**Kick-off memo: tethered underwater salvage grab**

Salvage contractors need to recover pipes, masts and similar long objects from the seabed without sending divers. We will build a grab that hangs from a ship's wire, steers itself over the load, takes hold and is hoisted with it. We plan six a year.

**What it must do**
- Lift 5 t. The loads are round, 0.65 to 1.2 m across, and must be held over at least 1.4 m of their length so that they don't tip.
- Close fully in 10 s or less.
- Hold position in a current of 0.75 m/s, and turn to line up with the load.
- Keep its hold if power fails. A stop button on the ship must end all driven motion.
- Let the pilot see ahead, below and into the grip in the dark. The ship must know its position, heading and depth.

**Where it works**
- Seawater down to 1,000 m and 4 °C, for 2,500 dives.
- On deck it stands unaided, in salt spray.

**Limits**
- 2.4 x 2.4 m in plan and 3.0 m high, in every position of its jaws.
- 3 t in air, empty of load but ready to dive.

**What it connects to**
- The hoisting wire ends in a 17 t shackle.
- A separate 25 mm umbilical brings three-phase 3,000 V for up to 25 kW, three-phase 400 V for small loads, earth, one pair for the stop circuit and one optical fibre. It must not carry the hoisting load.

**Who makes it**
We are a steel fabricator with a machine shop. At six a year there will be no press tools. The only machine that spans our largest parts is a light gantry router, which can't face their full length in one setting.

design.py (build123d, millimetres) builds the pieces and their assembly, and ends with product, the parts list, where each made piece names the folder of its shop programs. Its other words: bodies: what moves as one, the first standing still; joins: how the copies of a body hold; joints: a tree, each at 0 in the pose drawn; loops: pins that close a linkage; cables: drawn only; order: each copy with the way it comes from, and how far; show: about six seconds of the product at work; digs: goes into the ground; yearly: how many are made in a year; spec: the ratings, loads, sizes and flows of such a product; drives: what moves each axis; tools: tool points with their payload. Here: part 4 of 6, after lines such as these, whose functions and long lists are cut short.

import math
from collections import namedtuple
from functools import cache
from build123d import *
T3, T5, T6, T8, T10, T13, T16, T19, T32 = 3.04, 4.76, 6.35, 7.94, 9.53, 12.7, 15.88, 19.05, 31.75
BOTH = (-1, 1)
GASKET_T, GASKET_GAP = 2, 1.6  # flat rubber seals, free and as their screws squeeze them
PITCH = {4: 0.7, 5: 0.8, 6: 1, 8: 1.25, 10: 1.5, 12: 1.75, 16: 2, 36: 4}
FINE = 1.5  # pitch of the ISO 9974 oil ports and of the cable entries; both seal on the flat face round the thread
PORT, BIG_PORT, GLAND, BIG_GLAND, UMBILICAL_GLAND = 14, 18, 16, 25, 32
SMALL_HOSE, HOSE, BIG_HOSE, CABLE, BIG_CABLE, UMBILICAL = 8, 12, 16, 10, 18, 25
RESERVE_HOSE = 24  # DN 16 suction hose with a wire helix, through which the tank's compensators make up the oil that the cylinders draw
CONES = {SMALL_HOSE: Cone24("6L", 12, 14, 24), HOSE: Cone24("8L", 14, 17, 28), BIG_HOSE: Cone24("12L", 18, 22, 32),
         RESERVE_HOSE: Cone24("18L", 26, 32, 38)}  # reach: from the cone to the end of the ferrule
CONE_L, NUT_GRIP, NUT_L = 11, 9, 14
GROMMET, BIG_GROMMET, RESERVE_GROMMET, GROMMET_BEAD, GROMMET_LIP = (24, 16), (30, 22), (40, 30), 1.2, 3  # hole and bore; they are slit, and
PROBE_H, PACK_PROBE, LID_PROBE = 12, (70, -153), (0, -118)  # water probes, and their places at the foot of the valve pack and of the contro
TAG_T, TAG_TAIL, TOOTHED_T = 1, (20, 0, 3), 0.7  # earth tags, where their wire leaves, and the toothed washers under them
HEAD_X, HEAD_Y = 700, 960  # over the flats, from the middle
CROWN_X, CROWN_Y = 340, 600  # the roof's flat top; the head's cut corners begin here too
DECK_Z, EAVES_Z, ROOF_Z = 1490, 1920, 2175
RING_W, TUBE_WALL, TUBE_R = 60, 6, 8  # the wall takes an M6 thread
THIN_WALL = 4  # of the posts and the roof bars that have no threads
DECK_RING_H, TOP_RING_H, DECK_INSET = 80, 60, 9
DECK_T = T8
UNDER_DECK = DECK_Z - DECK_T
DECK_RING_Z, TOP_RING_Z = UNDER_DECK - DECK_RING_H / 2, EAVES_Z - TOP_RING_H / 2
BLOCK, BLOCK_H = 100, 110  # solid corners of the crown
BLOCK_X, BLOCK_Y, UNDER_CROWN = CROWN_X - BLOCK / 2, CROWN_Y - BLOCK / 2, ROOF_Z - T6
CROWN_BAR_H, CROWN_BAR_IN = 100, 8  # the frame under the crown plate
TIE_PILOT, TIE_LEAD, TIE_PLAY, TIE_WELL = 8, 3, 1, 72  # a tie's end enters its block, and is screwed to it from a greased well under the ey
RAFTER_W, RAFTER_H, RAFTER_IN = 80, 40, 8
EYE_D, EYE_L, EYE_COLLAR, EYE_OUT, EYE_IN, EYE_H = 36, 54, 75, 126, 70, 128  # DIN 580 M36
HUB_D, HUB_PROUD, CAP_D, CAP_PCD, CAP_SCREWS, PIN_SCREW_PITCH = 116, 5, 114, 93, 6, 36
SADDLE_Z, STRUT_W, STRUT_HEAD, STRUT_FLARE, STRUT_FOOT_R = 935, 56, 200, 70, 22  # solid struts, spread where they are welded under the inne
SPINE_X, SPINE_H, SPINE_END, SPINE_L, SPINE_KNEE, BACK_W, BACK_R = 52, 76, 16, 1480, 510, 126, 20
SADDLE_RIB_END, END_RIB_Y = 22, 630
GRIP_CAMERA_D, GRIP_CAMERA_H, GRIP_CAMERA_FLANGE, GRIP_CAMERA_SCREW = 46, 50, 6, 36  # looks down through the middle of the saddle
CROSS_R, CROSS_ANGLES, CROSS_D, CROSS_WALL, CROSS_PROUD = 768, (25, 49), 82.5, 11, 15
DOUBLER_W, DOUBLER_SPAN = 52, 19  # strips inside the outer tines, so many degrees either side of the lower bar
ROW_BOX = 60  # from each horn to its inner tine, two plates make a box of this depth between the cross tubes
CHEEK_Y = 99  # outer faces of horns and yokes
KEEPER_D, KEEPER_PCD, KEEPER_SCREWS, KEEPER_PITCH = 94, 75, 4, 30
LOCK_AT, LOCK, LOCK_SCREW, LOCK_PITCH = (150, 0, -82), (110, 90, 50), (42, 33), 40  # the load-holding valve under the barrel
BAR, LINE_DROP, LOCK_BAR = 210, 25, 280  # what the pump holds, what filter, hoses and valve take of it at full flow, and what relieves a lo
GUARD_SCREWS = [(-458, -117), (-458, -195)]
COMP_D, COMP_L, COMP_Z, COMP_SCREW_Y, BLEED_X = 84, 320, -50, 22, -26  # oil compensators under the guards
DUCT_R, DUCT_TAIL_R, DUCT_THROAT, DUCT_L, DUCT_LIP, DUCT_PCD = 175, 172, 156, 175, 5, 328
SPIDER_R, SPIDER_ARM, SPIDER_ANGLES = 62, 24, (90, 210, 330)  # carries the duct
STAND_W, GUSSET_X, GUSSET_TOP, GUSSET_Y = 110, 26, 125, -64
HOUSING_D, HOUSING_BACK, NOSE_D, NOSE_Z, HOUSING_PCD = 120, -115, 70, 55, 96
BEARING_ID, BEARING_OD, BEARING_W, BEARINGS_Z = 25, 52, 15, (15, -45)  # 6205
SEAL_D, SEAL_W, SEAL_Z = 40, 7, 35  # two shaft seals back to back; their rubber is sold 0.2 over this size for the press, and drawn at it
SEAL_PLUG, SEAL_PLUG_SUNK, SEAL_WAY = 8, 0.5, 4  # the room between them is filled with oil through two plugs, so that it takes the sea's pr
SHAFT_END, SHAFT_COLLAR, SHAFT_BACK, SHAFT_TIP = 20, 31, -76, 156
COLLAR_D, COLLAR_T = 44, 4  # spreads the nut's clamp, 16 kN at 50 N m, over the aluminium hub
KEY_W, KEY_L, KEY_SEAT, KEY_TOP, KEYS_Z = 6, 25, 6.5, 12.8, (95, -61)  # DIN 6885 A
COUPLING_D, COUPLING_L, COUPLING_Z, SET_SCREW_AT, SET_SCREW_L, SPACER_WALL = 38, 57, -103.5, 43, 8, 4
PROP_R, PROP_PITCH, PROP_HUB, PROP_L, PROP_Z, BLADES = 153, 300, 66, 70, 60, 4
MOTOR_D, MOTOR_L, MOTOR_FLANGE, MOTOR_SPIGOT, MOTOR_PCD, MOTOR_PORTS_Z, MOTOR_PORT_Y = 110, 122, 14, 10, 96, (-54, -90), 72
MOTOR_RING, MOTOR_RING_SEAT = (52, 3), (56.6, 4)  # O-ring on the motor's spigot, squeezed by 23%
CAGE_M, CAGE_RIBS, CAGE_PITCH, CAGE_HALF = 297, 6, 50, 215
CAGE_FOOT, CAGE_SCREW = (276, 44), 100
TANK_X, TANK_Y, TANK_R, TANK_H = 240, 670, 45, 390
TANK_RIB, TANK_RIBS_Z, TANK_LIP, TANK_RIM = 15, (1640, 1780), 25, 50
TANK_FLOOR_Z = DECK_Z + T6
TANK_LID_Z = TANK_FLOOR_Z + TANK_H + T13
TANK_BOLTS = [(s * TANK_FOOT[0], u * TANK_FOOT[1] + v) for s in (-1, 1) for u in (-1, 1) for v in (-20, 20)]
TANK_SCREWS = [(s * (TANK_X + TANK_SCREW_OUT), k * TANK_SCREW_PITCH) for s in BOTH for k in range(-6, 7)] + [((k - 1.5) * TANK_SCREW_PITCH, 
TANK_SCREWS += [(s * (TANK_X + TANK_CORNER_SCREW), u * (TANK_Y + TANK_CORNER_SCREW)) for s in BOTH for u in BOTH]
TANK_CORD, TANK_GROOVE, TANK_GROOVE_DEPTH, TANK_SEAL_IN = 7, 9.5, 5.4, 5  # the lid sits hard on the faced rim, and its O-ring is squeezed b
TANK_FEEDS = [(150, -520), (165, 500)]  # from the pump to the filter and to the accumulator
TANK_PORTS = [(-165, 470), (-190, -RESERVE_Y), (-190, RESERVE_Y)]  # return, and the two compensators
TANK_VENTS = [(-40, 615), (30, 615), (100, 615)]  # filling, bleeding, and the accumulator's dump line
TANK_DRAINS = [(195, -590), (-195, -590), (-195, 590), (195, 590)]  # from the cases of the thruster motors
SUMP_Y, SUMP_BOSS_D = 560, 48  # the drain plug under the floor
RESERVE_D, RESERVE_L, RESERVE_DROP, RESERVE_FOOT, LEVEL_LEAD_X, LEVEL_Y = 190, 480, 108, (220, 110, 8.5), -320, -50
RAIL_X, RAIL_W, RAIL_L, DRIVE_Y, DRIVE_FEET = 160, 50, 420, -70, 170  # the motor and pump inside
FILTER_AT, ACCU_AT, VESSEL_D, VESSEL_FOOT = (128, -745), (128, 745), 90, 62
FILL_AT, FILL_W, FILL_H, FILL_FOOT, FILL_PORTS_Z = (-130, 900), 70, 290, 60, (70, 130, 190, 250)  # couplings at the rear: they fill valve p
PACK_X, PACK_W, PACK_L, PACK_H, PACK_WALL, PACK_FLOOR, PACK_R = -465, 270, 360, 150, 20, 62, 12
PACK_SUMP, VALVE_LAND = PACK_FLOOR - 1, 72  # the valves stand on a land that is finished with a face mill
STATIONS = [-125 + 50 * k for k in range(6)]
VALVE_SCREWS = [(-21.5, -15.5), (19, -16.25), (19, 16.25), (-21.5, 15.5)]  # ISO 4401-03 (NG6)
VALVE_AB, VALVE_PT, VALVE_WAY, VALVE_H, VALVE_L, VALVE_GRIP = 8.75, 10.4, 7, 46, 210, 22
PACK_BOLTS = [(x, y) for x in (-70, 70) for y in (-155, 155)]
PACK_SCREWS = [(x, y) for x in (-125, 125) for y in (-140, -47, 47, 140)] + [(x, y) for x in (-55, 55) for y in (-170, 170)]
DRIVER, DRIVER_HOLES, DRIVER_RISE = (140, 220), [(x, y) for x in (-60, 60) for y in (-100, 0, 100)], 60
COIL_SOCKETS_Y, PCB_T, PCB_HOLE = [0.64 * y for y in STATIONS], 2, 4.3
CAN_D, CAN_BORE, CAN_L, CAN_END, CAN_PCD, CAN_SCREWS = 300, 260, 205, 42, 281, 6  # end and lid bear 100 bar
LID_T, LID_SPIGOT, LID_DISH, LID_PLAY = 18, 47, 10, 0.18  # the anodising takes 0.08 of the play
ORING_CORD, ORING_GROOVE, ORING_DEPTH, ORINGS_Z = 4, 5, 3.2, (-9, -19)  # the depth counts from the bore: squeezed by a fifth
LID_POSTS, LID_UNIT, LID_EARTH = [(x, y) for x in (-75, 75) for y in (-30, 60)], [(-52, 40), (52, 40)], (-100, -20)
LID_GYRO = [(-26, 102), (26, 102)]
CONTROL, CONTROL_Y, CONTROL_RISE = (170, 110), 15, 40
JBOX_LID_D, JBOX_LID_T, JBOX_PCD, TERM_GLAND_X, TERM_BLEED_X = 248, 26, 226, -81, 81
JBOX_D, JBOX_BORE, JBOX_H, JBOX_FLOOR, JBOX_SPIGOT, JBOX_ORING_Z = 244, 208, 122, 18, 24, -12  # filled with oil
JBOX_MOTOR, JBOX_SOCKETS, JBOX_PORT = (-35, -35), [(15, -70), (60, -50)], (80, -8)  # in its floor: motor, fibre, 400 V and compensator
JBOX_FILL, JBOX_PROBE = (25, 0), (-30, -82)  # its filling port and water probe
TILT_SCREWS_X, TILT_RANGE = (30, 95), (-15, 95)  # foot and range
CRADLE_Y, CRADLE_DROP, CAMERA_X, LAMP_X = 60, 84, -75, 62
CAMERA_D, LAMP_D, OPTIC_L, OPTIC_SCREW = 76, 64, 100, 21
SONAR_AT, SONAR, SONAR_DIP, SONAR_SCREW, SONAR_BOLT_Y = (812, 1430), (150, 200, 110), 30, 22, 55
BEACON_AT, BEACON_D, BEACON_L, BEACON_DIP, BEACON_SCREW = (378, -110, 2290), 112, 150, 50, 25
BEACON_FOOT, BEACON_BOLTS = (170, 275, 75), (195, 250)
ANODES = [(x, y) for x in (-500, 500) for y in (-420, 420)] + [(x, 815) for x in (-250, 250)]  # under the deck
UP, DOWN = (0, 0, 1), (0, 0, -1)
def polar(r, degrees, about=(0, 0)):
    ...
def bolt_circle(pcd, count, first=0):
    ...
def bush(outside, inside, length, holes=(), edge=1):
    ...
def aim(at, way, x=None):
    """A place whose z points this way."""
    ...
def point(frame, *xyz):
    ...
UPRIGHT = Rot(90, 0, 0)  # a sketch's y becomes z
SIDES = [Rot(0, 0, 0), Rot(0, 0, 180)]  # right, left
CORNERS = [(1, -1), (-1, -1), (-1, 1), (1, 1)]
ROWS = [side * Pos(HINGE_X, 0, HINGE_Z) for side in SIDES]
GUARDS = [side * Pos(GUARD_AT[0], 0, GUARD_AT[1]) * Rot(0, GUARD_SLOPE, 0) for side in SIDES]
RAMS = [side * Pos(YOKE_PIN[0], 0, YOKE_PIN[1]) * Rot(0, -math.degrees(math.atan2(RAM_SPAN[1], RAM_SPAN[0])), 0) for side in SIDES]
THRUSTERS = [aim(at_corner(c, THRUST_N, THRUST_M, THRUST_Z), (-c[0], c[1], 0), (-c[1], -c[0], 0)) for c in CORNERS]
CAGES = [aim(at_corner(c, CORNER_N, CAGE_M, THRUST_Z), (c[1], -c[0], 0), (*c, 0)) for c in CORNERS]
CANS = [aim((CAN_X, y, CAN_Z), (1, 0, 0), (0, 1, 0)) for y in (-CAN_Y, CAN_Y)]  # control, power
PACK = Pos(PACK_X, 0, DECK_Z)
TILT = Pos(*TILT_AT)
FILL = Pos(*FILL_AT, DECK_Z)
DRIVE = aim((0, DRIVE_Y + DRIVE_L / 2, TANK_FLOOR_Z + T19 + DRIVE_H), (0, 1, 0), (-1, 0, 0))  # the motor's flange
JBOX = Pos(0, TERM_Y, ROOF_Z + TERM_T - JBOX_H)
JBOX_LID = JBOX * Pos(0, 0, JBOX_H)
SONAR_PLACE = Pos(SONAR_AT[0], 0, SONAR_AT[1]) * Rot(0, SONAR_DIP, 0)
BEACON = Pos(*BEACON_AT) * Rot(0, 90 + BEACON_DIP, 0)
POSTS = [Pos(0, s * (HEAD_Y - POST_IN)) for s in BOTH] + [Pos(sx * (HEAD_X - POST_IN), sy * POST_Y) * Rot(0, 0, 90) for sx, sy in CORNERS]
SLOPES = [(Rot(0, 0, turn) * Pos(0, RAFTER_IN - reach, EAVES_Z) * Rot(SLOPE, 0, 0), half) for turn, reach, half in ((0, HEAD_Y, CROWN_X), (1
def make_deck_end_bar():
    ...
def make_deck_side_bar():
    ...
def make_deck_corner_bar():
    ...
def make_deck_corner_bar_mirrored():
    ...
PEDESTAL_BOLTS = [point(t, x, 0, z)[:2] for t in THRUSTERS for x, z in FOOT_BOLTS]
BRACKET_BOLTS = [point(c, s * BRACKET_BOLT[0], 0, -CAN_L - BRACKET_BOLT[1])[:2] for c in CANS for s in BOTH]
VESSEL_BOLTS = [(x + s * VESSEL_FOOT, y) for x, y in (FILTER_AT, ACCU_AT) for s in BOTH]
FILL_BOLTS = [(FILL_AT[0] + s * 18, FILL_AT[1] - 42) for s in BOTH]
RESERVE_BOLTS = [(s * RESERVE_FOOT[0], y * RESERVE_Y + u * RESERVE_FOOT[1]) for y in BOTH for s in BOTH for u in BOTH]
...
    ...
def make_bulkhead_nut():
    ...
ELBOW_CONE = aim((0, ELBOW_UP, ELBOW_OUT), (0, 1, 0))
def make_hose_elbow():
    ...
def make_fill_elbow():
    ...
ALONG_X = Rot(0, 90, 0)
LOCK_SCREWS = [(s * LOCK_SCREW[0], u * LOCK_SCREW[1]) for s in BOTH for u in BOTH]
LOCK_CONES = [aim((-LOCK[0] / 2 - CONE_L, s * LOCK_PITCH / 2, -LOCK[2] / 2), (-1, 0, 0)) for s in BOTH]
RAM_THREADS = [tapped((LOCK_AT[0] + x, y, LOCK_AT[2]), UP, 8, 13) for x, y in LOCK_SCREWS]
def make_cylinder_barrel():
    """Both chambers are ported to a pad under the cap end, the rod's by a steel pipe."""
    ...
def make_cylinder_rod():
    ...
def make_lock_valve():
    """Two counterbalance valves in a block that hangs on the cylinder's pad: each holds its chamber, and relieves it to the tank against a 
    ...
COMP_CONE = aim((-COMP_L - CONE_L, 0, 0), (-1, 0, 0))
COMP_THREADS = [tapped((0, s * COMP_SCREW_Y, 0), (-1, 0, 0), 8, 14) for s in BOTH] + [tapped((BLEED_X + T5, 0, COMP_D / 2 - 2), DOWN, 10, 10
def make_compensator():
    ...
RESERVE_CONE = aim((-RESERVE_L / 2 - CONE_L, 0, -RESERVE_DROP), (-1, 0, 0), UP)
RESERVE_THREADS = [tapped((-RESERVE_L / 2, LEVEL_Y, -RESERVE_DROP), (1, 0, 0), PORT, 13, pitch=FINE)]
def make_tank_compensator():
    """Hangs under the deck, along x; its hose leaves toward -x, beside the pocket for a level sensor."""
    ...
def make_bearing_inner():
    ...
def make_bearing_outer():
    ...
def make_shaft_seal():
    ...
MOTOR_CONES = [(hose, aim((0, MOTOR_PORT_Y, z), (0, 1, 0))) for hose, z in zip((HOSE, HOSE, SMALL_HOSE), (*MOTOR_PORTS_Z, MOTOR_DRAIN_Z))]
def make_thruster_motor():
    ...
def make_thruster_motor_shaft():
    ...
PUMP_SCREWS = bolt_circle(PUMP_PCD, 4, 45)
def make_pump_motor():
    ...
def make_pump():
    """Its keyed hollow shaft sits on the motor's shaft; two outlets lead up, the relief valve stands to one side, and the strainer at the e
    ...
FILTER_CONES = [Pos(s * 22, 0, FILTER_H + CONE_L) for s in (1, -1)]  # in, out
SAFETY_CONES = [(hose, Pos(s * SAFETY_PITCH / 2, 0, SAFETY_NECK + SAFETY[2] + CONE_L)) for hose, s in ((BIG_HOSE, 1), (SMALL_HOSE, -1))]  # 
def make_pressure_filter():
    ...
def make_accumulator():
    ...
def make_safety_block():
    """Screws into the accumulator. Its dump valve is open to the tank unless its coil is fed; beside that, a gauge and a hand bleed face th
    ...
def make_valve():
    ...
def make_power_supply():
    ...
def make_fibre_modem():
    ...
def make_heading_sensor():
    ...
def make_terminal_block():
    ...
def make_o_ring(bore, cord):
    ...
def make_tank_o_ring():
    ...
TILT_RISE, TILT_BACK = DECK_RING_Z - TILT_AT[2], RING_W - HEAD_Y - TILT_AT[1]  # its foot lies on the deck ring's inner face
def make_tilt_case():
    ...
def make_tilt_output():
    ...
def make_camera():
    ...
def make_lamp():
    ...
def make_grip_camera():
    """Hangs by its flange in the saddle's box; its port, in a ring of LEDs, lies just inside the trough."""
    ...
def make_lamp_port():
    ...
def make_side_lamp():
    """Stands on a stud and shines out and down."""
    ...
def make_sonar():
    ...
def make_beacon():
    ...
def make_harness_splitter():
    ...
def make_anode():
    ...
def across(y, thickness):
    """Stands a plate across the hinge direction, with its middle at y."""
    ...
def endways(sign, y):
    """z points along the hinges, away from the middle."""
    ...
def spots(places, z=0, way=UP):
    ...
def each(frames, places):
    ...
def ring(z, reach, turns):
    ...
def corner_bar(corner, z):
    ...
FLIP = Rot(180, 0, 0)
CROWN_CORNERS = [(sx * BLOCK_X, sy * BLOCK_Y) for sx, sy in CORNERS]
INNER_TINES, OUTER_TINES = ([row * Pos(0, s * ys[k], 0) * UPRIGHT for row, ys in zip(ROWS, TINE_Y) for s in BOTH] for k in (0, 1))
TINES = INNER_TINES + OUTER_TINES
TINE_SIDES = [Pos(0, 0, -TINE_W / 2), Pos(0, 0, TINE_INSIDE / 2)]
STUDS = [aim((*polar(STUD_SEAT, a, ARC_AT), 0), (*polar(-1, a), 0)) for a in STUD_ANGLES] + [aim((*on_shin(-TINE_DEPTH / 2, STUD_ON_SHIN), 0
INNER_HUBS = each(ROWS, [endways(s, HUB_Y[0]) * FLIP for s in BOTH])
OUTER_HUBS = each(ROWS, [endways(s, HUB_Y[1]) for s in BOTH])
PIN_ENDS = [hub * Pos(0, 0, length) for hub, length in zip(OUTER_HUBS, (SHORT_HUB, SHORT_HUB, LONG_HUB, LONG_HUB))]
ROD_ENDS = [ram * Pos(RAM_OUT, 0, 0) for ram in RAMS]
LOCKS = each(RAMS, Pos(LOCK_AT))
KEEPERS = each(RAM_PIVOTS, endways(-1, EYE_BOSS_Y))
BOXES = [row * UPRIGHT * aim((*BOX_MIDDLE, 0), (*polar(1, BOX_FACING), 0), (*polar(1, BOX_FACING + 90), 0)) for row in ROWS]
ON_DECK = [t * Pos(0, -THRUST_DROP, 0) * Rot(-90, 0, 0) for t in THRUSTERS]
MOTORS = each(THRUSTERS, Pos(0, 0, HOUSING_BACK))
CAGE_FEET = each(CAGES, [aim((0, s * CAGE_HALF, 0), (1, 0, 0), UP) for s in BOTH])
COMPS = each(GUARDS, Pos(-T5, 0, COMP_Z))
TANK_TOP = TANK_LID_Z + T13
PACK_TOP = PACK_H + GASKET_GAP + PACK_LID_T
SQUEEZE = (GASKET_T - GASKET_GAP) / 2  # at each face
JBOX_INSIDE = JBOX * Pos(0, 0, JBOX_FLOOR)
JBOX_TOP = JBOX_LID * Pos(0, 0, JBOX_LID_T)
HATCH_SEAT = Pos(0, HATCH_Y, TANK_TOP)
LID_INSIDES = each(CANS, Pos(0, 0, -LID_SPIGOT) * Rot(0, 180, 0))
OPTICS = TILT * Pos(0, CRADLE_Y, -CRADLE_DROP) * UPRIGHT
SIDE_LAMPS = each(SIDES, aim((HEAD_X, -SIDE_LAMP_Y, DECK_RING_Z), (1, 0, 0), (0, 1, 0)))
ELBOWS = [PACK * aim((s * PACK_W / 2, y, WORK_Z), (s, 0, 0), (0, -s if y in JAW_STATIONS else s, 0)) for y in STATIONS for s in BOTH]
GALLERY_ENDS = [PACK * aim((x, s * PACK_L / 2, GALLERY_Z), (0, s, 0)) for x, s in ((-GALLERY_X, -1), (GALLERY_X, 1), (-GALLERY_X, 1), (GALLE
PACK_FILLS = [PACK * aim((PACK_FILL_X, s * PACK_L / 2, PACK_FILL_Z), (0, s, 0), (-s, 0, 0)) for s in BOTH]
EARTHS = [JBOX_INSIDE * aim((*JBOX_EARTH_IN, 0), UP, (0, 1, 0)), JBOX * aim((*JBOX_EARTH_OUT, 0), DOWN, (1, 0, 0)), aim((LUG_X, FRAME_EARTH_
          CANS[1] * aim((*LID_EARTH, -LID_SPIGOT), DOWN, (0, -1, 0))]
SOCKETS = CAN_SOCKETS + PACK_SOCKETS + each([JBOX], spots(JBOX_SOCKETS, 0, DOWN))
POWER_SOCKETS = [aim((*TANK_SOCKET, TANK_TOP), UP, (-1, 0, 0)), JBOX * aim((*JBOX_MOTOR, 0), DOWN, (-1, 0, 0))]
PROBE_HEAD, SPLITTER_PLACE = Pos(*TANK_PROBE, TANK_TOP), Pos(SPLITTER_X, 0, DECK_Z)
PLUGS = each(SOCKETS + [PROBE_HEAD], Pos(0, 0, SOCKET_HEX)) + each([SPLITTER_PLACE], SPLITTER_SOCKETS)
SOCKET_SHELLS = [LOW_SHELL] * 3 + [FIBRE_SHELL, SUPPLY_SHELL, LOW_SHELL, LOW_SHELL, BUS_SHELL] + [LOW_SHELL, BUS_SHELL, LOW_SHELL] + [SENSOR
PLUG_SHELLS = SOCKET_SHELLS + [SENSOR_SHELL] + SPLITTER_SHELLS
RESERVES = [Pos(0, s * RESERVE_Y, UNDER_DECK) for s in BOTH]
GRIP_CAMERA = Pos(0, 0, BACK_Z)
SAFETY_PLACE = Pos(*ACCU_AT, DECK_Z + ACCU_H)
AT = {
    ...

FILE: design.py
    "Saddle spine": [aim((s * SPINE_X - T8 / 2, 0, SADDLE_Z), (1, 0, 0), (0, 1, 0)) for s in BOTH],
    "Saddle rib": [Pos(0, 0, SADDLE_Z) * across(y, T16) for y in RIBS_Y],
    "Saddle end rib": [Pos(0, 0, SADDLE_Z) * across(s * END_RIB_Y, T13) for s in BOTH],
    "Saddle back": [Pos(0, 0, SADDLE_Z)],
    "Deck grommet": spots(DECK_WAYS, UNDER_DECK),
    "Hose grommet": spots(HOSE_WAYS, UNDER_DECK),
    "Reserve grommet": spots(RESERVE_WAYS, UNDER_DECK),
    "Anode": spots(ANODES, UNDER_DECK, DOWN),
    "Anode screw": spots(ANODES, UNDER_DECK - 10, DOWN),
    # roof
    "Top end bar": ring(TOP_RING_Z, HEAD_Y, (180, 0)),
    "Top side bar": ring(TOP_RING_Z, HEAD_X, (270, 90)),
    "Top corner bar": [corner_bar(c, TOP_RING_Z) * Rot(0, 180 * (k % 2), 0) for k, c in enumerate(CORNERS)],
    "Rafter": [slope * aim((s * (half - RAFTER_W / 2), RAFTER_MID, -RAFTER_H / 2), (1, 0, 0), (0, 1, 0)) for slope, half in SLOPES for s in BOTH],
    "Crown block": spots(CROWN_CORNERS, UNDER_CROWN - BLOCK_H / 2),
    "Crown side bar": [Rot(0, 0, turn) * Pos(0, LUG_X + RING_W / 2, UNDER_CROWN - CROWN_BAR_H / 2) for turn in (270, 90)],
    "Crown end bar": ring(UNDER_CROWN - TOP_RING_H / 2, CROWN_Y - CROWN_BAR_IN, (180, 0)),
    "Lifting lug": [Pos(0, 0, UNDER_CROWN) * across(0, T32)],
    "Crown plate": [Pos(0, 0, UNDER_CROWN)],
    "Crown grommet": spots([BEACON_WAY], UNDER_CROWN),
    "Load tie": spots(CROWN_CORNERS, TIE_FOOT + TIE_L / 2),
    "Tie bolt": spots(CROWN_CORNERS, UNDER_CROWN - TIE_WELL),
    "Post screw": each(POSTS, Pos(0, 0, EAVES_Z - TOP_RING_H + THIN_WALL)),
    "End panel": [slope for slope, _ in SLOPES[:2]],
    "Side panel": [slope for slope, _ in SLOPES[2:]],
    "Panel screw": [slope * Pos(x, y, T3) for slope, half in SLOPES for x, y in panel_screws(half)],
    "Eye bolt": [Pos(x, y, ROOF_Z) * Rot(0, 0, turn) for (x, y), turn in zip(CROWN_CORNERS, (80, 20, 80, 20))],
    # rows
    "Inner tine side": each(INNER_TINES, TINE_SIDES),
    "Outer tine side": each(OUTER_TINES, TINE_SIDES),
    "Tine back": each(TINES, Pos(0, 0, -TINE_INSIDE / 2)),
    "Tine belly": each(TINES, Pos(0, 0, -TINE_INSIDE / 2)),
    **dict.fromkeys(("Back doubler", "Belly doubler"), each(OUTER_TINES, Pos(*ARC_AT) * Rot(0, 0, CROSS_ANGLES[0] - DOUBLER_SPAN))),
    "Tine tip": each(TINES, TIP),
    "Grip stud": each(TINES, STUDS),
    "Short hub": OUTER_HUBS[:2] + INNER_HUBS[2:],
    "Long hub": INNER_HUBS[:2] + OUTER_HUBS[2:],
    "Right cross tube": each(ROWS[:1], each([UPRIGHT], spots(CROSS_AT))),
    "Left cross tube": each(ROWS[1:], each([UPRIGHT], spots(CROSS_AT))),
    "Stub bar": [row * Pos(x, 0, z) * endways(s, length / 2) for row, length in zip(ROWS, CROSS_L) for s in BOTH for x, z in CROSS_AT],
    "Right grille rod": each(ROWS[:1], each([UPRIGHT], spots(RODS_AT))),
    "Left grille rod": each(ROWS[1:], each([UPRIGHT], spots(RODS_AT))),
    "Horn": each(ROWS, [across(s * YOKE_Y, T19) for s in BOTH]),
    **{f"{name} box plate": [box * Pos(0, -s * (CHEEK_Y + width / 2), z) for s in BOTH for z in (-ROW_BOX / 2, ROW_BOX / 2 - T6)] for name, box, width in zip(("Right", "Left"), BOXES, BOX_W)},
    "Hinge pin": PIN_ENDS,
    "Hinge cap": PIN_ENDS,
    "Hinge cap screw": each(PIN_ENDS, spots(bolt_circle(CAP_PCD, CAP_SCREWS), T6)),
    "Hinge pin screw": each(PIN_ENDS, spots(bolt_circle(PIN_SCREW_PITCH, 2), T6)),
    # cylinders and guards
    "Cylinder barrel": RAMS,
    "Cylinder rod": ROD_ENDS,
    "Lock valve": LOCKS,
    "Lock valve screw": each(LOCKS, spots(LOCK_SCREWS, -LOCK[2], DOWN)),
    "Cylinder pin": KEEPERS,
    "Pin keeper": KEEPERS,
    "Keeper bolt": each(KEEPERS, spots(bolt_circle(KEEPER_PITCH, 2), T6)),
    "Keeper screw": each(KEEPERS, spots(bolt_circle(KEEPER_PCD, KEEPER_SCREWS, 45), T6)),
    "Cylinder guard": GUARDS,
    "Guard end": each(GUARDS, aim((-T5, 0, 0), (1, 0, 0), (0, 1, 0))),
    "Guard screw": each(GUARDS, [Pos(u, 0, v) * endways(s, CHEEK_Y + T3) for s in BOTH for u, v in GUARD_SCREWS]),
    "Compensator": COMPS,
    "Compensator screw": each(GUARDS, [aim((0, s * COMP_SCREW_Y, COMP_Z), (1, 0, 0)) for s in BOTH]),
    "Bleed valve": each(COMPS, Pos(COMP_THREADS[2].at)),
    # thrusters and cages
    "Pedestal foot": ON_DECK,
    "Pedestal stand": each(THRUSTERS, Pos(0, 0, -T13)),
    "Pedestal gusset": each(THRUSTERS, [Pos(s * GUSSET_X - T8 / 2, 0, 0) * ALONG_X for s in BOTH]),
    "Pedestal bolt": spots(PEDESTAL_BOLTS, DECK_Z + T13),
    "Bearing housing": THRUSTERS,
    "Housing screw": each(THRUSTERS, spots(bolt_circle(HOUSING_PCD, 4, 45), T8)),
    "Duct spider": THRUSTERS,
    "Duct": each(THRUSTERS, Pos(0, 0, T8)),
    "Duct screw": each(THRUSTERS, spots([polar(DUCT_PCD / 2, a) for a in SPIDER_ANGLES], 0, DOWN)),
    "Propeller shaft": THRUSTERS,
    "Shaft key": each(THRUSTERS, [Pos(KEY_SEAT, 0, z) for z in KEYS_Z]),
    "Bearing inner": each(THRUSTERS, [Pos(0, 0, z) for z in BEARINGS_Z]),
    "Bearing outer": each(THRUSTERS, [Pos(0, 0, z) for z in BEARINGS_Z]),
    "Bearing spacer": each(THRUSTERS, Pos(0, 0, HOUSING_BACK + MOTOR_SPIGOT)),
    "Middle spacer": each(THRUSTERS, Pos(0, 0, BEARINGS_Z[1] + BEARING_W)),
    "Oil seal": each(THRUSTERS, Pos(0, 0, SEAL_Z + SEAL_W) * FLIP),
    "Sea seal": each(THRUSTERS, Pos(0, 0, NOSE_Z - SEAL_W)),
    "Seal plug": each(THRUSTERS, [aim(at, -Vector(way)) * Pos(0, 0, -SEAL_PLUG_SUNK) for at, way in SEAL_PORTS]),
    "Thrust collar": each(THRUSTERS, Pos(0, 0, PROP_Z - COLLAR_T)),
    "Coupling": each(THRUSTERS, Pos(0, 0, COUPLING_Z)),
    "Coupling screw": each(THRUSTERS, aim((0.01 - SHAFT_END / 2 - SET_SCREW_L, 0, COUPLING_Z + SET_SCREW_AT), (-1, 0, 0))),
    "Motor O-ring": each(MOTORS, Pos(0, 0, MOTOR_RING_SEAT[1] / 2)),
    "Thruster motor": MOTORS,
    "Thruster motor shaft": MOTORS,
    "Motor screw": each(MOTORS, spots(MOTOR_SCREWS, -MOTOR_FLANGE, DOWN)),
    "Propeller": each(THRUSTERS, Pos(0, 0, PROP_Z)),
    "Propeller washer": each(THRUSTERS, Pos(0, 0, PROP_Z + PROP_L)),
    "Propeller nut": each(THRUSTERS, Pos(0, 0, PROP_Z + PROP_L + 3)),
    "Cage rib": each(CAGES, [Pos(0, 0, k * CAGE_PITCH - CAGE_BAR_L / 2) for k in range(CAGE_RIBS)]),
    "Cage bar": each(CAGES, spots(CAGE_BARS_AT)),
    "Cage foot": CAGE_FEET,
    "Cage screw": each(CAGE_FEET, spots([(-CAGE_SCREW, 0), (CAGE_SCREW, 0)], T6)),

    # power unit
    "Tank floor": [Pos(0, 0, DECK_Z)],
    "Drain boss": [Pos(0, SUMP_Y, DECK_Z - T16)],
    "Tank wall": each(SIDES, Pos(0, 0, TANK_FLOOR_Z)),
    "Tank rib": [Pos(0, 0, z) for z in TANK_RIBS_Z],
    "Tank rim": [Pos(0, 0, TANK_FLOOR_Z + TANK_H)],
    "Tank O-ring": [Pos(0, 0, TANK_LID_Z + TANK_GROOVE_DEPTH / 2)],
    "Tank lid": [Pos(0, 0, TANK_LID_Z)],
    "Tank lid screw": spots(TANK_SCREWS, TANK_TOP),
    "Hatch gasket": [HATCH_SEAT * Pos(0, 0, -SQUEEZE)],
    "Hatch cover": [HATCH_SEAT * Pos(0, 0, GASKET_GAP)],
    "Hatch screw": each([HATCH_SEAT], spots(HATCH_SCREWS, GASKET_GAP + T8)),
    "Tank probe": [PROBE_HEAD],
    "Tank bolt": spots(TANK_BOLTS, TANK_FLOOR_Z),
    "Bulkhead nipple": spots(TANK_FEEDS, TANK_TOP),
    "Tank compensator": RESERVES,
    "Level sensor": [RESERVES[0] * aim(RESERVE_THREADS[0].at, (-1, 0, 0)), COMPS[0] * aim(COMP_THREADS[3].at, (-1, 0, 0))],
    "Tank compensator screw": spots(RESERVE_BOLTS, UNDER_DECK - RESERVE_FOOT[2], DOWN),
    "Motor rail": [Pos(s * RAIL_X, DRIVE_Y, TANK_FLOOR_Z) for s in BOTH],
    "Pump motor": [DRIVE],
    "Motor foot bolt": spots([(s * RAIL_X, DRIVE_Y + u * DRIVE_FEET) for s in BOTH for u in BOTH], TANK_FLOOR_Z + 2 * T19),
    "Pump": [DRIVE],
    "Pump screw": each([DRIVE], spots(PUMP_SCREWS, 15)),
    "Pressure filter": [Pos(*FILTER_AT, DECK_Z)],
    "Accumulator": [Pos(*ACCU_AT, DECK_Z)],
    "Safety block": [SAFETY_PLACE],
    "Vessel screw": spots(VESSEL_BOLTS, DECK_Z + 10),
    "Fill panel": [FILL],
    "Fill panel screw": spots(FILL_BOLTS, DECK_Z + T3),
    "Quick coupling": [FILL * aim((0, T3, z), (0, 1, 0)) for z in FILL_PORTS_Z],
    "Bulkhead nut": [FILL * aim((0, 0, z), (0, -1, 0)) for z in FILL_PORTS_Z],
    # valve pack
    "Valve box": [PACK],
    "Valve box bolt": each([PACK], spots(PACK_BOLTS, -DECK_T, DOWN)),
    "Valve": [PACK * Pos(0, y, PACK_FLOOR) for y in STATIONS],
    "Valve screw": [PACK * Pos(x, y + v, PACK_FLOOR + VALVE_GRIP) for y in STATIONS for x, v in VALVE_SCREWS],
    "Driver standoff": each([PACK], spots(DRIVER_HOLES, PACK_SUMP)),
    "Valve driver board": [PACK * Pos(0, 0, PACK_SUMP + DRIVER_RISE)],
    "Board screw": each([PACK], spots(DRIVER_HOLES, PACK_SUMP + DRIVER_RISE + PCB_T)) + each(LID_INSIDES[:1], spots(LID_POSTS, CONTROL_RISE + PCB_T)),
    "Valve gasket": [PACK * Pos(0, 0, PACK_H - SQUEEZE)],
    "Valve cover": [PACK * Pos(0, 0, PACK_H + GASKET_GAP)],
    "Valve cover screw": each([PACK], spots(PACK_SCREWS, PACK_TOP)),
    "Hose elbow": ELBOWS,
    "Fill elbow": PACK_FILLS,
    "Hose nipple": GALLERY_ENDS[:2] + spots(TANK_PORTS[:1], TANK_TOP),
    "Reserve nipple": spots(TANK_PORTS[1:], TANK_TOP),
    "Drain nipple": spots(TANK_VENTS + TANK_DRAINS, TANK_TOP) + each([JBOX], spots([JBOX_PORT, JBOX_FILL], 0, DOWN)),
    "Port plug": GALLERY_ENDS[2:] + each(CANS, Pos(0, 0, LID_FACE)) + [PACK * Pos(0, 0, PACK_TOP), JBOX_TOP * Pos(TERM_BLEED_X, 0, 0), aim((0, SUMP_Y, DECK_Z - T16), DOWN)],
    # cans, termination and sensors
    "Pressure can": CANS,
    "Can lid": CANS,
    "Lid O-ring": each(CANS, [Pos(0, 0, z) for z in ORINGS_Z]),
    "Can lid screw": each(CANS, spots(bolt_circle(CAN_PCD, CAN_SCREWS), LID_T)),
    "Can bracket": each(CANS, Pos(0, 0, -CAN_L)),
    "Can screw": each(CANS, spots(CAN_MOUNT, -CAN_L - T8, DOWN)),
    "Bracket bolt": spots(BRACKET_BOLTS, DECK_Z + T8),
    "Control standoff": each(LID_INSIDES[:1], spots(LID_POSTS)),
    "Control board": [LID_INSIDES[0] * Pos(0, CONTROL_Y, CONTROL_RISE)],
    "Water probe": [PACK * Pos(*PACK_PROBE, PACK_SUMP), LID_INSIDES[0] * Pos(*LID_PROBE), JBOX_INSIDE * Pos(*JBOX_PROBE)],
    "Fibre modem": LID_INSIDES[:1],
    "Heading sensor": LID_INSIDES[:1],
    "Power supply": LID_INSIDES[1:],
    "Terminal block": [JBOX_INSIDE],
    "Module screw": each(LID_INSIDES[:1], spots(LID_UNIT + LID_GYRO, 3)) + each(LID_INSIDES[1:], spots(LID_POSTS, 3)) + each([JBOX_INSIDE], spots(TERMINAL_SCREWS, 3)),
    **{shell.socket: [at for at, its in zip(SOCKETS, SOCKET_SHELLS) if its is shell] for shell in SHELLS},
    **{shell.plug: [at for at, its in zip(PLUGS, PLUG_SHELLS) if its is shell] for shell in SHELLS},
    "Power socket": POWER_SOCKETS,
    "Power plug": each(POWER_SOCKETS, Pos(0, 0, POWER_HEX)),
    "Power penetrator": [JBOX_TOP * Pos(TERM_GLAND_X, 0, 0)],
    "Termination bolt": each([JBOX], spots(TERM_SCREWS, JBOX_H)),
    "Load ring": [JBOX_TOP],
    "Junction box": [JBOX],
    "Junction O-ring": [JBOX_LID * Pos(0, 0, JBOX_ORING_Z)],
    "Junction lid": [JBOX_LID],
    "Junction lid screw": each([JBOX_TOP], spots(JBOX_SCREWS)),
    "Earth washer": EARTHS,
    "Earth tag": each(EARTHS, Pos(0, 0, TOOTHED_T)),
    "Earth screw": each(EARTHS, Pos(0, 0, TOOTHED_T + TAG_T)),
    "Tilt actuator case": [TILT],
    "Tilt actuator output": [TILT],
    "Tilt actuator screw": each([TILT], spots([(x, TILT_BACK + 8) for x in TILT_SCREWS_X], TILT_RISE, (0, 1, 0))),
    "Cradle arm": [TILT * aim((-T5, 0, 0), (1, 0, 0), (0, 1, 0))],
    "Cradle plate": [OPTICS * Pos(0, 0, -T5)],
    "Cradle screw": [TILT * aim((-T5, y, z), (-1, 0, 0)) for y, z in TILT_SCREWS],
    "Camera": [OPTICS * Pos(CAMERA_X, 0, 0)],
    "Lamp": [OPTICS * Pos(LAMP_X, 0, 0)],
    "Lamp port": [OPTICS * Pos(LAMP_X, 0, OPTIC_L - 4)],
    "Optics screw": each([OPTICS], spots(OPTIC_SCREWS, -T5, DOWN)),
    "Grip camera": [GRIP_CAMERA],
    "Grip camera screw": each([GRIP_CAMERA], spots(GRIP_CAMERA_SCREWS, GRIP_CAMERA_FLANGE)),
    "Side lamp": SIDE_LAMPS,
    "Harness splitter": [SPLITTER_PLACE],
    "Splitter screw": spots(SPLITTER_BOLTS, DECK_Z + 4),
    "Sonar bracket": [Pos(HEAD_X, 0, DECK_RING_Z)],
    "Sonar": [SONAR_PLACE],
    "Beacon bracket": [Pos(0, BEACON_AT[1] - BEACON_D / 2, ROOF_Z)],
    "Beacon": [BEACON],
    "Sensor bracket screw": [aim((HEAD_X + T5, s * SONAR_BOLT_Y, DECK_RING_Z), (1, 0, 0)) for s in BOTH] + spots([(x, BEACON_BOLT_Y) for x in BEACON_BOLTS], ROOF_Z + T5),
    "Sensor screw": [SONAR_PLACE * Pos(u * SONAR_SCREW, 0, 0) * endways(s, SONAR[1] / 2 + T5) for s in BOTH for u in BOTH] + [BEACON * Pos(0, 0, s * BEACON_SCREW) * endways(-1, BEACON_D / 2 + T5) for s in BOTH],
}


def cones_on(name, *cones):
    return each(AT[name], list(cones))


NIPPLE_CONE = Pos(0, 0, NIPPLE_H)
HOSE_ENDS = ("Small hose end", "Hose end", "Big hose end", "Reserve hose end")
AT["Small hose end"] = (cones_on("Compensator", COMP_CONE) + cones_on("Drain nipple", NIPPLE_CONE) + cones_on("Fill elbow", ELBOW_CONE) + cones_on("Quick coupling", COUPLING_CONE)
                        + cones_on("Thruster motor", MOTOR_CONES[2][1]) + cones_on("Safety block", SAFETY_CONES[1][1]))
AT["Hose end"] = cones_on("Lock valve", *LOCK_CONES) + cones_on("Hose elbow", ELBOW_CONE) + cones_on("Thruster motor", *(at for _, at in MOTOR_CONES[:2]))
AT["Big hose end"] = cones_on("Hose nipple", NIPPLE_CONE) + cones_on("Bulkhead nipple", NIPPLE_CONE) + cones_on("Pressure filter", *FILTER_CONES) + cones_on("Safety block", SAFETY_CONES[0][1])
AT["Reserve hose end"] = cones_on("Reserve nipple", NIPPLE_CONE)
AT["Swept hose end"] = cones_on("Tank compensator", RESERVE_CONE)


def placed(piece, name):
    return [at * piece for at in AT[name]]


if __name__ == "__main__":
    assembly = Compound(children=[
        *placed(make_deck_plate(), "Deck plate"),  # Deck plate
        *placed(make_deck_end_bar(), "Deck end bar"),  # Deck end bar
        *placed(make_deck_side_bar(), "Deck side bar"),  # Deck side bar
        *placed(make_deck_corner_bar(), "Deck corner bar"),  # Deck corner bar
        *placed(make_deck_corner_bar_mirrored(), "Deck corner bar mirrored"),  # Deck corner bar mirrored
        *placed(make_post(), "Post"),  # Post
        *placed(make_post_cap(), "Post cap"),  # Post cap
        *placed(make_base_web(), "Base web"),  # Base web
        *placed(make_inner_web(), "Inner web"),  # Inner web
        *placed(make_tie_pad(), "Tie pad"),  # Tie pad
        *placed(make_base_skirt(), "Base skirt"),  # Base skirt
        *placed(make_base_chord(), "Base chord"),  # Base chord
        *placed(make_yoke(), "Yoke"),  # Yoke
        *placed(make_eye_boss(), "Eye boss"),  # Eye boss
        *placed(make_hinge_sleeve(), "Hinge sleeve"),  # Hinge sleeve
        *placed(make_hinge_bush(), "Hinge bush"),  # Hinge bush
        *placed(make_grease_nipple(), "Grease nipple"),  # Grease nipple
        *placed(make_saddle_strut(), "Saddle strut"),  # Saddle strut
        *placed(make_saddle(), "Saddle"),  # Saddle
        *placed(make_saddle_spine(), "Saddle spine"),  # Saddle spine
        *placed(make_saddle_rib(), "Saddle rib"),  # Saddle rib
        *placed(make_saddle_end_rib(), "Saddle end rib"),  # Saddle end rib
        *placed(make_saddle_back(), "Saddle back"),  # Saddle back
        *placed(make_grommet(GROMMET, DECK_T), "Deck grommet"),  # Deck grommet
        *placed(make_grommet(BIG_GROMMET, DECK_T), "Hose grommet"),  # Hose grommet
        *placed(make_grommet(RESERVE_GROMMET, DECK_T), "Reserve grommet"),  # Reserve grommet
        *placed(make_anode(), "Anode"),  # Anode
        *placed(make_cap_screw(8, 20), "Anode screw"),  # Anode screw
        *placed(make_top_end_bar(), "Top end bar"),  # Top end bar
        *placed(make_top_side_bar(), "Top side bar"),  # Top side bar
        *placed(make_top_corner_bar(), "Top corner bar"),  # Top corner bar
        *placed(make_rafter(), "Rafter"),  # Rafter
        *placed(make_crown_block(), "Crown block"),  # Crown block
        *placed(make_crown_side_bar(), "Crown side bar"),  # Crown side bar
        *placed(make_crown_end_bar(), "Crown end bar"),  # Crown end bar
        *placed(make_lifting_lug(), "Lifting lug"),  # Lifting lug
        *placed(make_crown_plate(), "Crown plate"),  # Crown plate
        *placed(make_grommet(GROMMET, T6), "Crown grommet"),  # Crown grommet
        *placed(make_load_tie(), "Load tie"),  # Load tie
        *placed(make_cap_screw(16, 60), "Tie bolt"),  # Tie bolt
        *placed(make_cap_screw(12, 16), "Post screw"),  # Post screw
        *placed(make_end_panel(), "End panel"),  # End panel
        *placed(make_side_panel(), "Side panel"),  # Side panel
        *placed(make_button_screw(6, 10), "Panel screw"),  # Panel screw
        *placed(make_eye_bolt(), "Eye bolt"),  # Eye bolt
        *placed(make_inner_tine_side(), "Inner tine side"),  # Inner tine side
        *placed(make_outer_tine_side(), "Outer tine side"),  # Outer tine side
        *placed(make_tine_back(), "Tine back"),  # Tine back
        *placed(make_tine_belly(), "Tine belly"),  # Tine belly
        *placed(make_back_doubler(), "Back doubler"),  # Back doubler
        *placed(make_belly_doubler(), "Belly doubler"),  # Belly doubler
        *placed(make_tine_tip(), "Tine tip"),  # Tine tip
        *placed(make_grip_stud(), "Grip stud"),  # Grip stud
        *placed(make_short_hub(), "Short hub"),  # Short hub
        *placed(make_long_hub(), "Long hub"),  # Long hub
        *placed(make_right_cross_tube(), "Right cross tube"),  # Right cross tube
        *placed(make_left_cross_tube(), "Left cross tube"),  # Left cross tube
        *placed(make_stub_bar(), "Stub bar"),  # Stub bar
        *placed(make_right_grille_rod(), "Right grille rod"),  # Right grille rod
        *placed(make_left_grille_rod(), "Left grille rod"),  # Left grille rod
        *placed(make_horn(), "Horn"),  # Horn
        *placed(make_right_box_plate(), "Right box plate"),  # Right box plate
        *placed(make_left_box_plate(), "Left box plate"),  # Left box plate
        *placed(make_hinge_pin(), "Hinge pin"),  # Hinge pin
        *placed(make_hinge_cap(), "Hinge cap"),  # Hinge cap
        *placed(make_cap_screw(8, 20), "Hinge cap screw"),  # Hinge cap screw
        *placed(make_cap_screw(10, 20), "Hinge pin screw"),  # Hinge pin screw
        *placed(make_cylinder_barrel(), "Cylinder barrel"),  # Cylinder barrel
        *placed(make_cylinder_rod(), "Cylinder rod"),  # Cylinder rod
        *placed(make_lock_valve(), "Lock valve"),  # Lock valve
        *placed(make_cap_screw(8, 60), "Lock valve screw"),  # Lock valve screw
        *placed(make_cylinder_pin(), "Cylinder pin"),  # Cylinder pin
        *placed(make_pin_keeper(), "Pin keeper"),  # Pin keeper
        *placed(make_hex_bolt(10, 20), "Keeper bolt"),  # Keeper bolt
        *placed(make_cap_screw(6, 16), "Keeper screw"),  # Keeper screw
        *placed(make_cylinder_guard(), "Cylinder guard"),  # Cylinder guard
        *placed(make_guard_end(), "Guard end"),  # Guard end
        *placed(make_button_screw(10, 20), "Guard screw"),  # Guard screw
        *placed(make_compensator(), "Compensator"),  # Compensator
        *placed(make_cap_screw(8, 16), "Compensator screw"),  # Compensator screw
        *placed(make_bleed_valve(), "Bleed valve"),  # Bleed valve
        *placed(make_pedestal_foot(), "Pedestal foot"),  # Pedestal foot
        *placed(make_pedestal_stand(), "Pedestal stand"),  # Pedestal stand
        *placed(make_pedestal_gusset(), "Pedestal gusset"),  # Pedestal gusset
        *placed(make_cap_screw(8, 25), "Pedestal bolt"),  # Pedestal bolt
        *placed(make_bearing_housing(), "Bearing housing"),  # Bearing housing
        *placed(make_cap_screw(8, 35), "Housing screw"),  # Housing screw
        *placed(make_duct_spider(), "Duct spider"),  # Duct spider
        *placed(make_duct(), "Duct"),  # Duct
        *placed(make_cap_screw(6, 20), "Duct screw"),  # Duct screw
        *placed(make_propeller_shaft(), "Propeller shaft"),  # Propeller shaft
        *placed(make_key(), "Shaft key"),  # Shaft key
        *placed(make_bearing_inner(), "Bearing inner"),  # Bearing inner
        *placed(make_bearing_outer(), "Bearing outer"),  # Bearing outer
        *placed(make_bearing_spacer(), "Bearing spacer"),  # Bearing spacer
        *placed(make_middle_spacer(), "Middle spacer"),  # Middle spacer
        *placed(make_shaft_seal(), "Oil seal"),  # Oil seal
        *placed(make_shaft_seal(), "Sea seal"),  # Sea seal
        *placed(make_set_screw(SEAL_PLUG, SEAL_PLUG), "Seal plug"),  # Seal plug
        *placed(make_thrust_collar(), "Thrust collar"),  # Thrust collar
        *placed(make_coupling(), "Coupling"),  # Coupling
        *placed(make_set_screw(6, SET_SCREW_L), "Coupling screw"),  # Coupling screw
        *placed(make_o_ring(*MOTOR_RING), "Motor O-ring"),  # Motor O-ring
        *placed(make_thruster_motor(), "Thruster motor"),  # Thruster motor
        *placed(make_thruster_motor_shaft(), "Thruster motor shaft"),  # Thruster motor shaft
        *placed(make_cap_screw(10, 30), "Motor screw"),  # Motor screw
        *placed(make_propeller(), "Propeller"),  # Propeller
        *placed(bush(30, 17, 3, edge=0), "Propeller washer"),  # Propeller washer
        *placed(make_lock_nut(), "Propeller nut"),  # Propeller nut
        *placed(make_cage_rib(), "Cage rib"),  # Cage rib
        *placed(make_cage_bar(), "Cage bar"),  # Cage bar
        *placed(make_cage_foot(), "Cage foot"),  # Cage foot
        *placed(make_button_screw(6, 16), "Cage screw"),  # Cage screw
        *placed(make_tank_floor(), "Tank floor"),  # Tank floor
        *placed(make_drain_boss(), "Drain boss"),  # Drain boss
        *placed(make_tank_wall(), "Tank wall"),  # Tank wall
        *placed(make_tank_rib(), "Tank rib"),  # Tank rib
        *placed(make_tank_rim(), "Tank rim"),  # Tank rim
        *placed(make_tank_o_ring(), "Tank O-ring"),  # Tank O-ring
        *placed(make_tank_lid(), "Tank lid"),  # Tank lid
        *placed(make_cap_screw(8, 25), "Tank lid screw"),  # Tank lid screw
        *placed(make_hatch_gasket(), "Hatch gasket"),  # Hatch gasket
        *placed(make_hatch_cover(), "Hatch cover"),  # Hatch cover
        *placed(make_cap_screw(6, 20), "Hatch screw"),  # Hatch screw
        *placed(make_tank_probe(), "Tank probe"),  # Tank probe
        *placed(make_cap_screw(8, 16), "Tank bolt"),  # Tank bolt
        *placed(make_bulkhead_nipple(), "Bulkhead nipple"),  # Bulkhead nipple
        *placed(make_tank_compensator(), "Tank compensator"),  # Tank compensator
        *placed(make_level_sensor(), "Level sensor"),  # Level sensor
        *placed(make_cap_screw(8, 16), "Tank compensator screw"),  # Tank compensator screw
        *placed(make_motor_rail(), "Motor rail"),  # Motor rail
        *placed(make_pump_motor(), "Pump motor"),  # Pump motor
        *placed(make_cap_screw(12, 35), "Motor foot bolt"),  # Motor foot bolt
        *placed(make_pump(), "Pump"),  # Pump
        *placed(make_cap_screw(12, 35), "Pump screw"),  # Pump screw
        *placed(make_pressure_filter(), "Pressure filter"),  # Pressure filter
        *placed(make_accumulator(), "Accumulator"),  # Accumulator
        *placed(make_safety_block(), "Safety block"),  # Safety block
        *placed(make_cap_screw(8, 20), "Vessel screw"),  # Vessel screw
        *placed(make_fill_panel(), "Fill panel"),  # Fill panel
        *placed(make_cap_screw(8, 12), "Fill panel screw"),  # Fill panel screw
        *placed(make_quick_coupling(), "Quick coupling"),  # Quick coupling
        *placed(make_bulkhead_nut(), "Bulkhead nut"),  # Bulkhead nut
        *placed(make_valve_box(), "Valve box"),  # Valve box
        *placed(make_hex_bolt(10, 25), "Valve box bolt"),  # Valve box bolt
        *placed(make_valve(), "Valve"),  # Valve
        *placed(make_cap_screw(5, 30), "Valve screw"),  # Valve screw
        *placed(make_standoff(DRIVER_RISE), "Driver standoff"),  # Driver standoff
        *placed(make_valve_driver_board(), "Valve driver board"),  # Valve driver board
        *placed(make_cap_screw(4, 8), "Board screw"),  # Board screw
        *placed(make_valve_gasket(), "Valve gasket"),  # Valve gasket
        *placed(make_valve_cover(), "Valve cover"),  # Valve cover
        *placed(make_cap_screw(6, 25), "Valve cover screw"),  # Valve cover screw
        *placed(make_hose_elbow(), "Hose elbow"),  # Hose elbow
        *placed(make_fill_elbow(), "Fill elbow"),  # Fill elbow
        *placed(make_hose_nipple(), "Hose nipple"),  # Hose nipple
        *placed(make_reserve_nipple(), "Reserve nipple"),  # Reserve nipple
        *placed(make_drain_nipple(), "Drain nipple"),  # Drain nipple
        *placed(make_hose_end(SMALL_HOSE), "Small hose end"),  # Small hose end
        *placed(make_hose_end(HOSE), "Hose end"),  # Hose end
        *placed(make_hose_end(BIG_HOSE), "Big hose end"),  # Big hose end
        *placed(make_hose_end(RESERVE_HOSE), "Reserve hose end"),  # Reserve hose end
        *placed(make_swept_hose_end(), "Swept hose end"),  # Swept hose end
        *placed(make_port_plug(), "Port plug"),  # Port plug
        *placed(make_pressure_can(), "Pressure can"),  # Pressure can
        *placed(make_can_lid(), "Can lid"),  # Can lid
        *placed(make_o_ring(CAN_BORE - 2 * ORING_DEPTH, ORING_CORD), "Lid O-ring"),  # Lid O-ring
        *placed(make_cap_screw(6, 30), "Can lid screw"),  # Can lid screw
        *placed(make_can_bracket(), "Can bracket"),  # Can bracket
        *placed(make_cap_screw(10, 20), "Can screw"),  # Can screw
        *placed(make_cap_screw(8, 16), "Bracket bolt"),  # Bracket bolt
        *placed(make_standoff(CONTROL_RISE), "Control standoff"),  # Control standoff
        *placed(make_control_board(), "Control board"),  # Control board
        *placed(make_water_probe(), "Water probe"),  # Water probe
        *placed(make_fibre_modem(), "Fibre modem"),  # Fibre modem
        *placed(make_heading_sensor(), "Heading sensor"),  # Heading sensor
        *placed(make_power_supply(), "Power supply"),  # Power supply
        *placed(make_terminal_block(), "Terminal block"),  # Terminal block
        *placed(make_cap_screw(4, 8), "Module screw"),  # Module screw
        *placed(make_bulkhead_socket(LOW_SHELL), "Bulkhead socket"),  # Bulkhead socket
        *placed(make_cable_plug(LOW_SHELL), "Cable plug"),  # Cable plug
        *placed(make_bulkhead_socket(SUPPLY_SHELL), "Supply socket"),  # Supply socket
        *placed(make_cable_plug(SUPPLY_SHELL), "Supply plug"),  # Supply plug
        *placed(make_bulkhead_socket(FIBRE_SHELL), "Fibre socket"),  # Fibre socket
        *placed(make_cable_plug(FIBRE_SHELL), "Fibre plug"),  # Fibre plug
        *placed(make_bulkhead_socket(BUS_SHELL), "Bus socket"),  # Bus socket
        *placed(make_cable_plug(BUS_SHELL), "Bus plug"),  # Bus plug
        *placed(make_bulkhead_socket(SENSOR_SHELL), "Sensor socket"),  # Sensor socket
        *placed(make_cable_plug(SENSOR_SHELL), "Sensor plug"),  # Sensor plug
        *placed(make_power_socket(), "Power socket"),  # Power socket
        *placed(make_power_plug(), "Power plug"),  # Power plug
        *placed(make_power_penetrator(), "Power penetrator"),  # Power penetrator
        *placed(make_hex_bolt(8, 25), "Termination bolt"),  # Termination bolt
        *placed(make_load_ring(), "Load ring"),  # Load ring
        *placed(make_junction_box(), "Junction box"),  # Junction box
        *placed(make_o_ring(JBOX_BORE - 2 * ORING_DEPTH, ORING_CORD), "Junction O-ring"),  # Junction O-ring
        *placed(make_junction_lid(), "Junction lid"),  # Junction lid
        *placed(make_cap_screw(8, 45), "Junction lid screw"),  # Junction lid screw
        *placed(bush(11, 6.4, TOOTHED_T, edge=0), "Earth washer"),  # Earth washer
        *placed(make_earth_tag(), "Earth tag"),  # Earth tag
        *placed(make_cap_screw(6, 10), "Earth screw"),  # Earth screw
        *placed(make_tilt_case(), "Tilt actuator case"),  # Tilt actuator case
        *placed(make_tilt_output(), "Tilt actuator output"),  # Tilt actuator output
        *placed(make_cap_screw(6, 16), "Tilt actuator screw"),  # Tilt actuator screw
        *placed(make_cradle_arm(), "Cradle arm"),  # Cradle arm
        *placed(make_cradle_plate(), "Cradle plate"),  # Cradle plate
        *placed(make_cap_screw(6, 12), "Cradle screw"),  # Cradle screw
        *placed(make_camera(), "Camera"),  # Camera
        *placed(make_lamp(), "Lamp"),  # Lamp
        *placed(make_lamp_port(), "Lamp port"),  # Lamp port
        *placed(make_cap_screw(5, 12), "Optics screw"),  # Optics screw
        *placed(make_grip_camera(), "Grip camera"),  # Grip camera
        *placed(make_cap_screw(6, 16), "Grip camera screw"),  # Grip camera screw
        *placed(make_side_lamp(), "Side lamp"),  # Side lamp
        *placed(make_harness_splitter(), "Harness splitter"),  # Harness splitter

        *placed(make_cap_screw(8, 12), "Splitter screw"),  # Splitter screw
        *placed(make_sonar_bracket(), "Sonar bracket"),  # Sonar bracket
        *placed(make_sonar(), "Sonar"),  # Sonar
        *placed(make_beacon_bracket(), "Beacon bracket"),  # Beacon bracket
        *placed(make_beacon(), "Beacon"),  # Beacon
        *placed(make_cap_screw(6, 12), "Sensor bracket screw"),  # Sensor bracket screw
        *placed(make_cap_screw(8, 16), "Sensor screw"),  # Sensor screw
    ])

# ---------------------------------------------------------------- the product
STEEL, MILD, WEAR = "structural steel S355", "mild steel S235", "wear steel 450 HB"
STAINLESS, ALLOY, PIN_STEEL = "stainless steel 316", "aluminium 6061-T6", "alloy steel 42CrMo4"  # the last is bought quenched and tempered
BLACK, YELLOW, BRIGHT, ANODISED = "#1b1c24 paint", "#e0b010 paint", "stainless steel", "anodised aluminium"
RAM = "hydraulic cylinder 130/70 x 250, bushed eyes for 60 mm pins, 350 bar, marine, with stroke and pressure transducers for 5 V"
THRUSTER_MOTOR = "hydraulic axial piston motor 12 cc/rev, 350 bar, 20 mm keyed shaft, open flange, case drain"  # its case oil fills the bearing housing
ROTATOR = "subsea worm gear tilt actuator 24 V 15 W, 15 N m, with position sensor"
LAMP = "subsea LED lamp 24 V 30 W, 1000 m"


def made(material, finish, *names):
    return {name: {"folder": name.lower().replace(" ", "_"), "material": material, "finish": finish} for name in names}


def screw(standard):
    # A4-80, set with medium thread-locker, which is not listed as a join
    return {"bought": standard, "material": STAINLESS, "finish": BRIGHT}


def unit(sold_as, material, finish, grams, threads=None):
    return {"bought": sold_as, "material": material, "finish": finish, "grams": grams, **({"threads": threads} if threads else {})}


def male(d, length, pitch=FINE, start=Pos()):
    return [{"male": True, "d": d, "pitch": pitch, "from": point(start, 0, 0, 0), "to": point(start, 0, 0, -length)}]


def plug_thread(d, length, foot):
    """The thread that a plug's sleeve screws onto."""
    return male(d, length, 1, foot * Pos(0, 0, length))


def cone_threads(cones):
    return [thread for hose, at in cones for thread in male(CONES[hose].thread, CONE_L, start=at)]


def nipple_threads(hose):
    return male(BIG_PORT, REACH) + cone_threads([(hose, Pos(0, 0, NIPPLE_H))])


def female(holes):
    return [{"male": False, "d": h.d, "pitch": h.pitch, "from": h.at, "to": tuple(Vector(h.at) + Vector(h.along) * h.depth)} for h in holes]


PIECES = {
    **made(STEEL, BLACK, "Deck plate", "Deck end bar", "Deck side bar", "Deck corner bar", "Deck corner bar mirrored", "Post", "Post cap", "Base web", "Inner web", "Tie pad", "Base skirt",
           "Base chord", "Yoke", "Saddle spine", "Right box plate", "Left box plate", "Pin keeper",
           "Eye boss", "Hinge sleeve", "Saddle", "Saddle rib", "Saddle end rib", "Saddle back", "Top end bar", "Top side bar", "Top corner bar", "Rafter", "Crown block", "Crown side bar", "Crown end bar",
           "Lifting lug", "Crown plate", "Load tie", "Inner tine side", "Tine back", "Tine belly", "Back doubler", "Belly doubler", "Grip stud", "Short hub", "Long hub", "Right cross tube",
           "Left cross tube", "Right grille rod", "Left grille rod", "Horn", "Hinge cap", "Duct spider"),
    **made("phosphor bronze", "bronze", "Hinge bush"),
    **made("aluminium 5052-H32", BLACK, "End panel", "Side panel"),
    **made(MILD, BLACK, "Can bracket", "Sonar bracket"),
    **made(WEAR, YELLOW, "Tine tip"),
    **made(WEAR, BLACK, "Outer tine side", "Stub bar", "Saddle strut"),
    **made(STAINLESS, BRIGHT, "Cylinder guard", "Guard end", "Propeller shaft", "Thrust collar", "Coupling", "Fill panel", "Beacon bracket"),
    **made(PIN_STEEL, "chrome", "Hinge pin", "Cylinder pin"),
    **made(MILD, YELLOW, "Pedestal foot", "Pedestal stand", "Pedestal gusset", "Cage rib", "Cage bar", "Cage foot"),
    **made(ALLOY, BLACK, "Bearing housing", "Duct", "Pressure can", "Can lid"),
    **made(ALLOY, ANODISED, "Bearing spacer", "Middle spacer", "Valve box", "Valve cover", "Junction box", "Junction lid"),
    **made("aluminium A356", BLACK, "Propeller"),
    **made(STEEL, YELLOW, "Tank floor", "Drain boss", "Tank wall", "Tank rib", "Tank rim", "Motor rail"),
    **made("rubber NBR", "black rubber", "Hatch gasket", "Valve gasket"),
    **made(ALLOY, YELLOW, "Tank lid", "Hatch cover"),
    **made("FR4", "green plastic", "Valve driver board", "Control board"),
    **made(STAINLESS, BLACK, "Cradle arm", "Cradle plate"),
    "Grease nipple": unit("grease nipple M10x1, DIN 71412 A, stainless", "stainless steel 316", BRIGHT, 9, male(10, 6, 1)),
    "Deck grommet": unit("slit rubber grommet for a 24 mm hole, 24 x 16, 8 mm panel", "rubber CR", "black rubber", 7),
    "Hose grommet": unit("slit rubber grommet for a 30 mm hole, 30 x 22, 8 mm panel", "rubber CR", "black rubber", 9),
    "Reserve grommet": unit("slit rubber grommet for a 40 mm hole, 40 x 30, 8 mm panel", "rubber CR", "black rubber", 14),
    "Anode": unit("sacrificial disc anode 110 x 35, zinc", "zinc", "zinc", 1900),
    "Anode screw": screw("ISO4762 M8x20"),
    "Crown grommet": unit("slit rubber grommet for a 24 mm hole, 24 x 16, 6.4 mm panel", "rubber CR", "black rubber", 6),
    "Tie bolt": screw("ISO4762 M16x60"),
    "Post screw": screw("ISO4762 M12x16"),
    "Panel screw": screw("ISO7380 M6x10"),
    "Eye bolt": unit("eye bolt DIN580 M36, 4600 kg, steel C15E, zinc-plated", "forged steel C15E", "dark grey paint", 2395, male(EYE_D, EYE_L, PITCH[EYE_D])),
    "Hinge cap screw": screw("ISO4762 M8x20"),
    "Hinge pin screw": screw("ISO4762 M10x20"),
    "Cylinder barrel": unit(RAM, "steel", YELLOW, 29000, female(RAM_THREADS)),
    "Cylinder rod": unit(RAM, "steel, hard chromed", "chrome", 21000),
    "Lock valve": unit(f"flanged dual counterbalance valve, 40 l/min, 350 bar, relieving at {LOCK_BAR} bar, with manual release, stainless", "stainless steel 316", BRIGHT, 3600,
                       cone_threads((HOSE, at) for at in LOCK_CONES)),
    "Lock valve screw": screw("ISO4762 M8x60"),
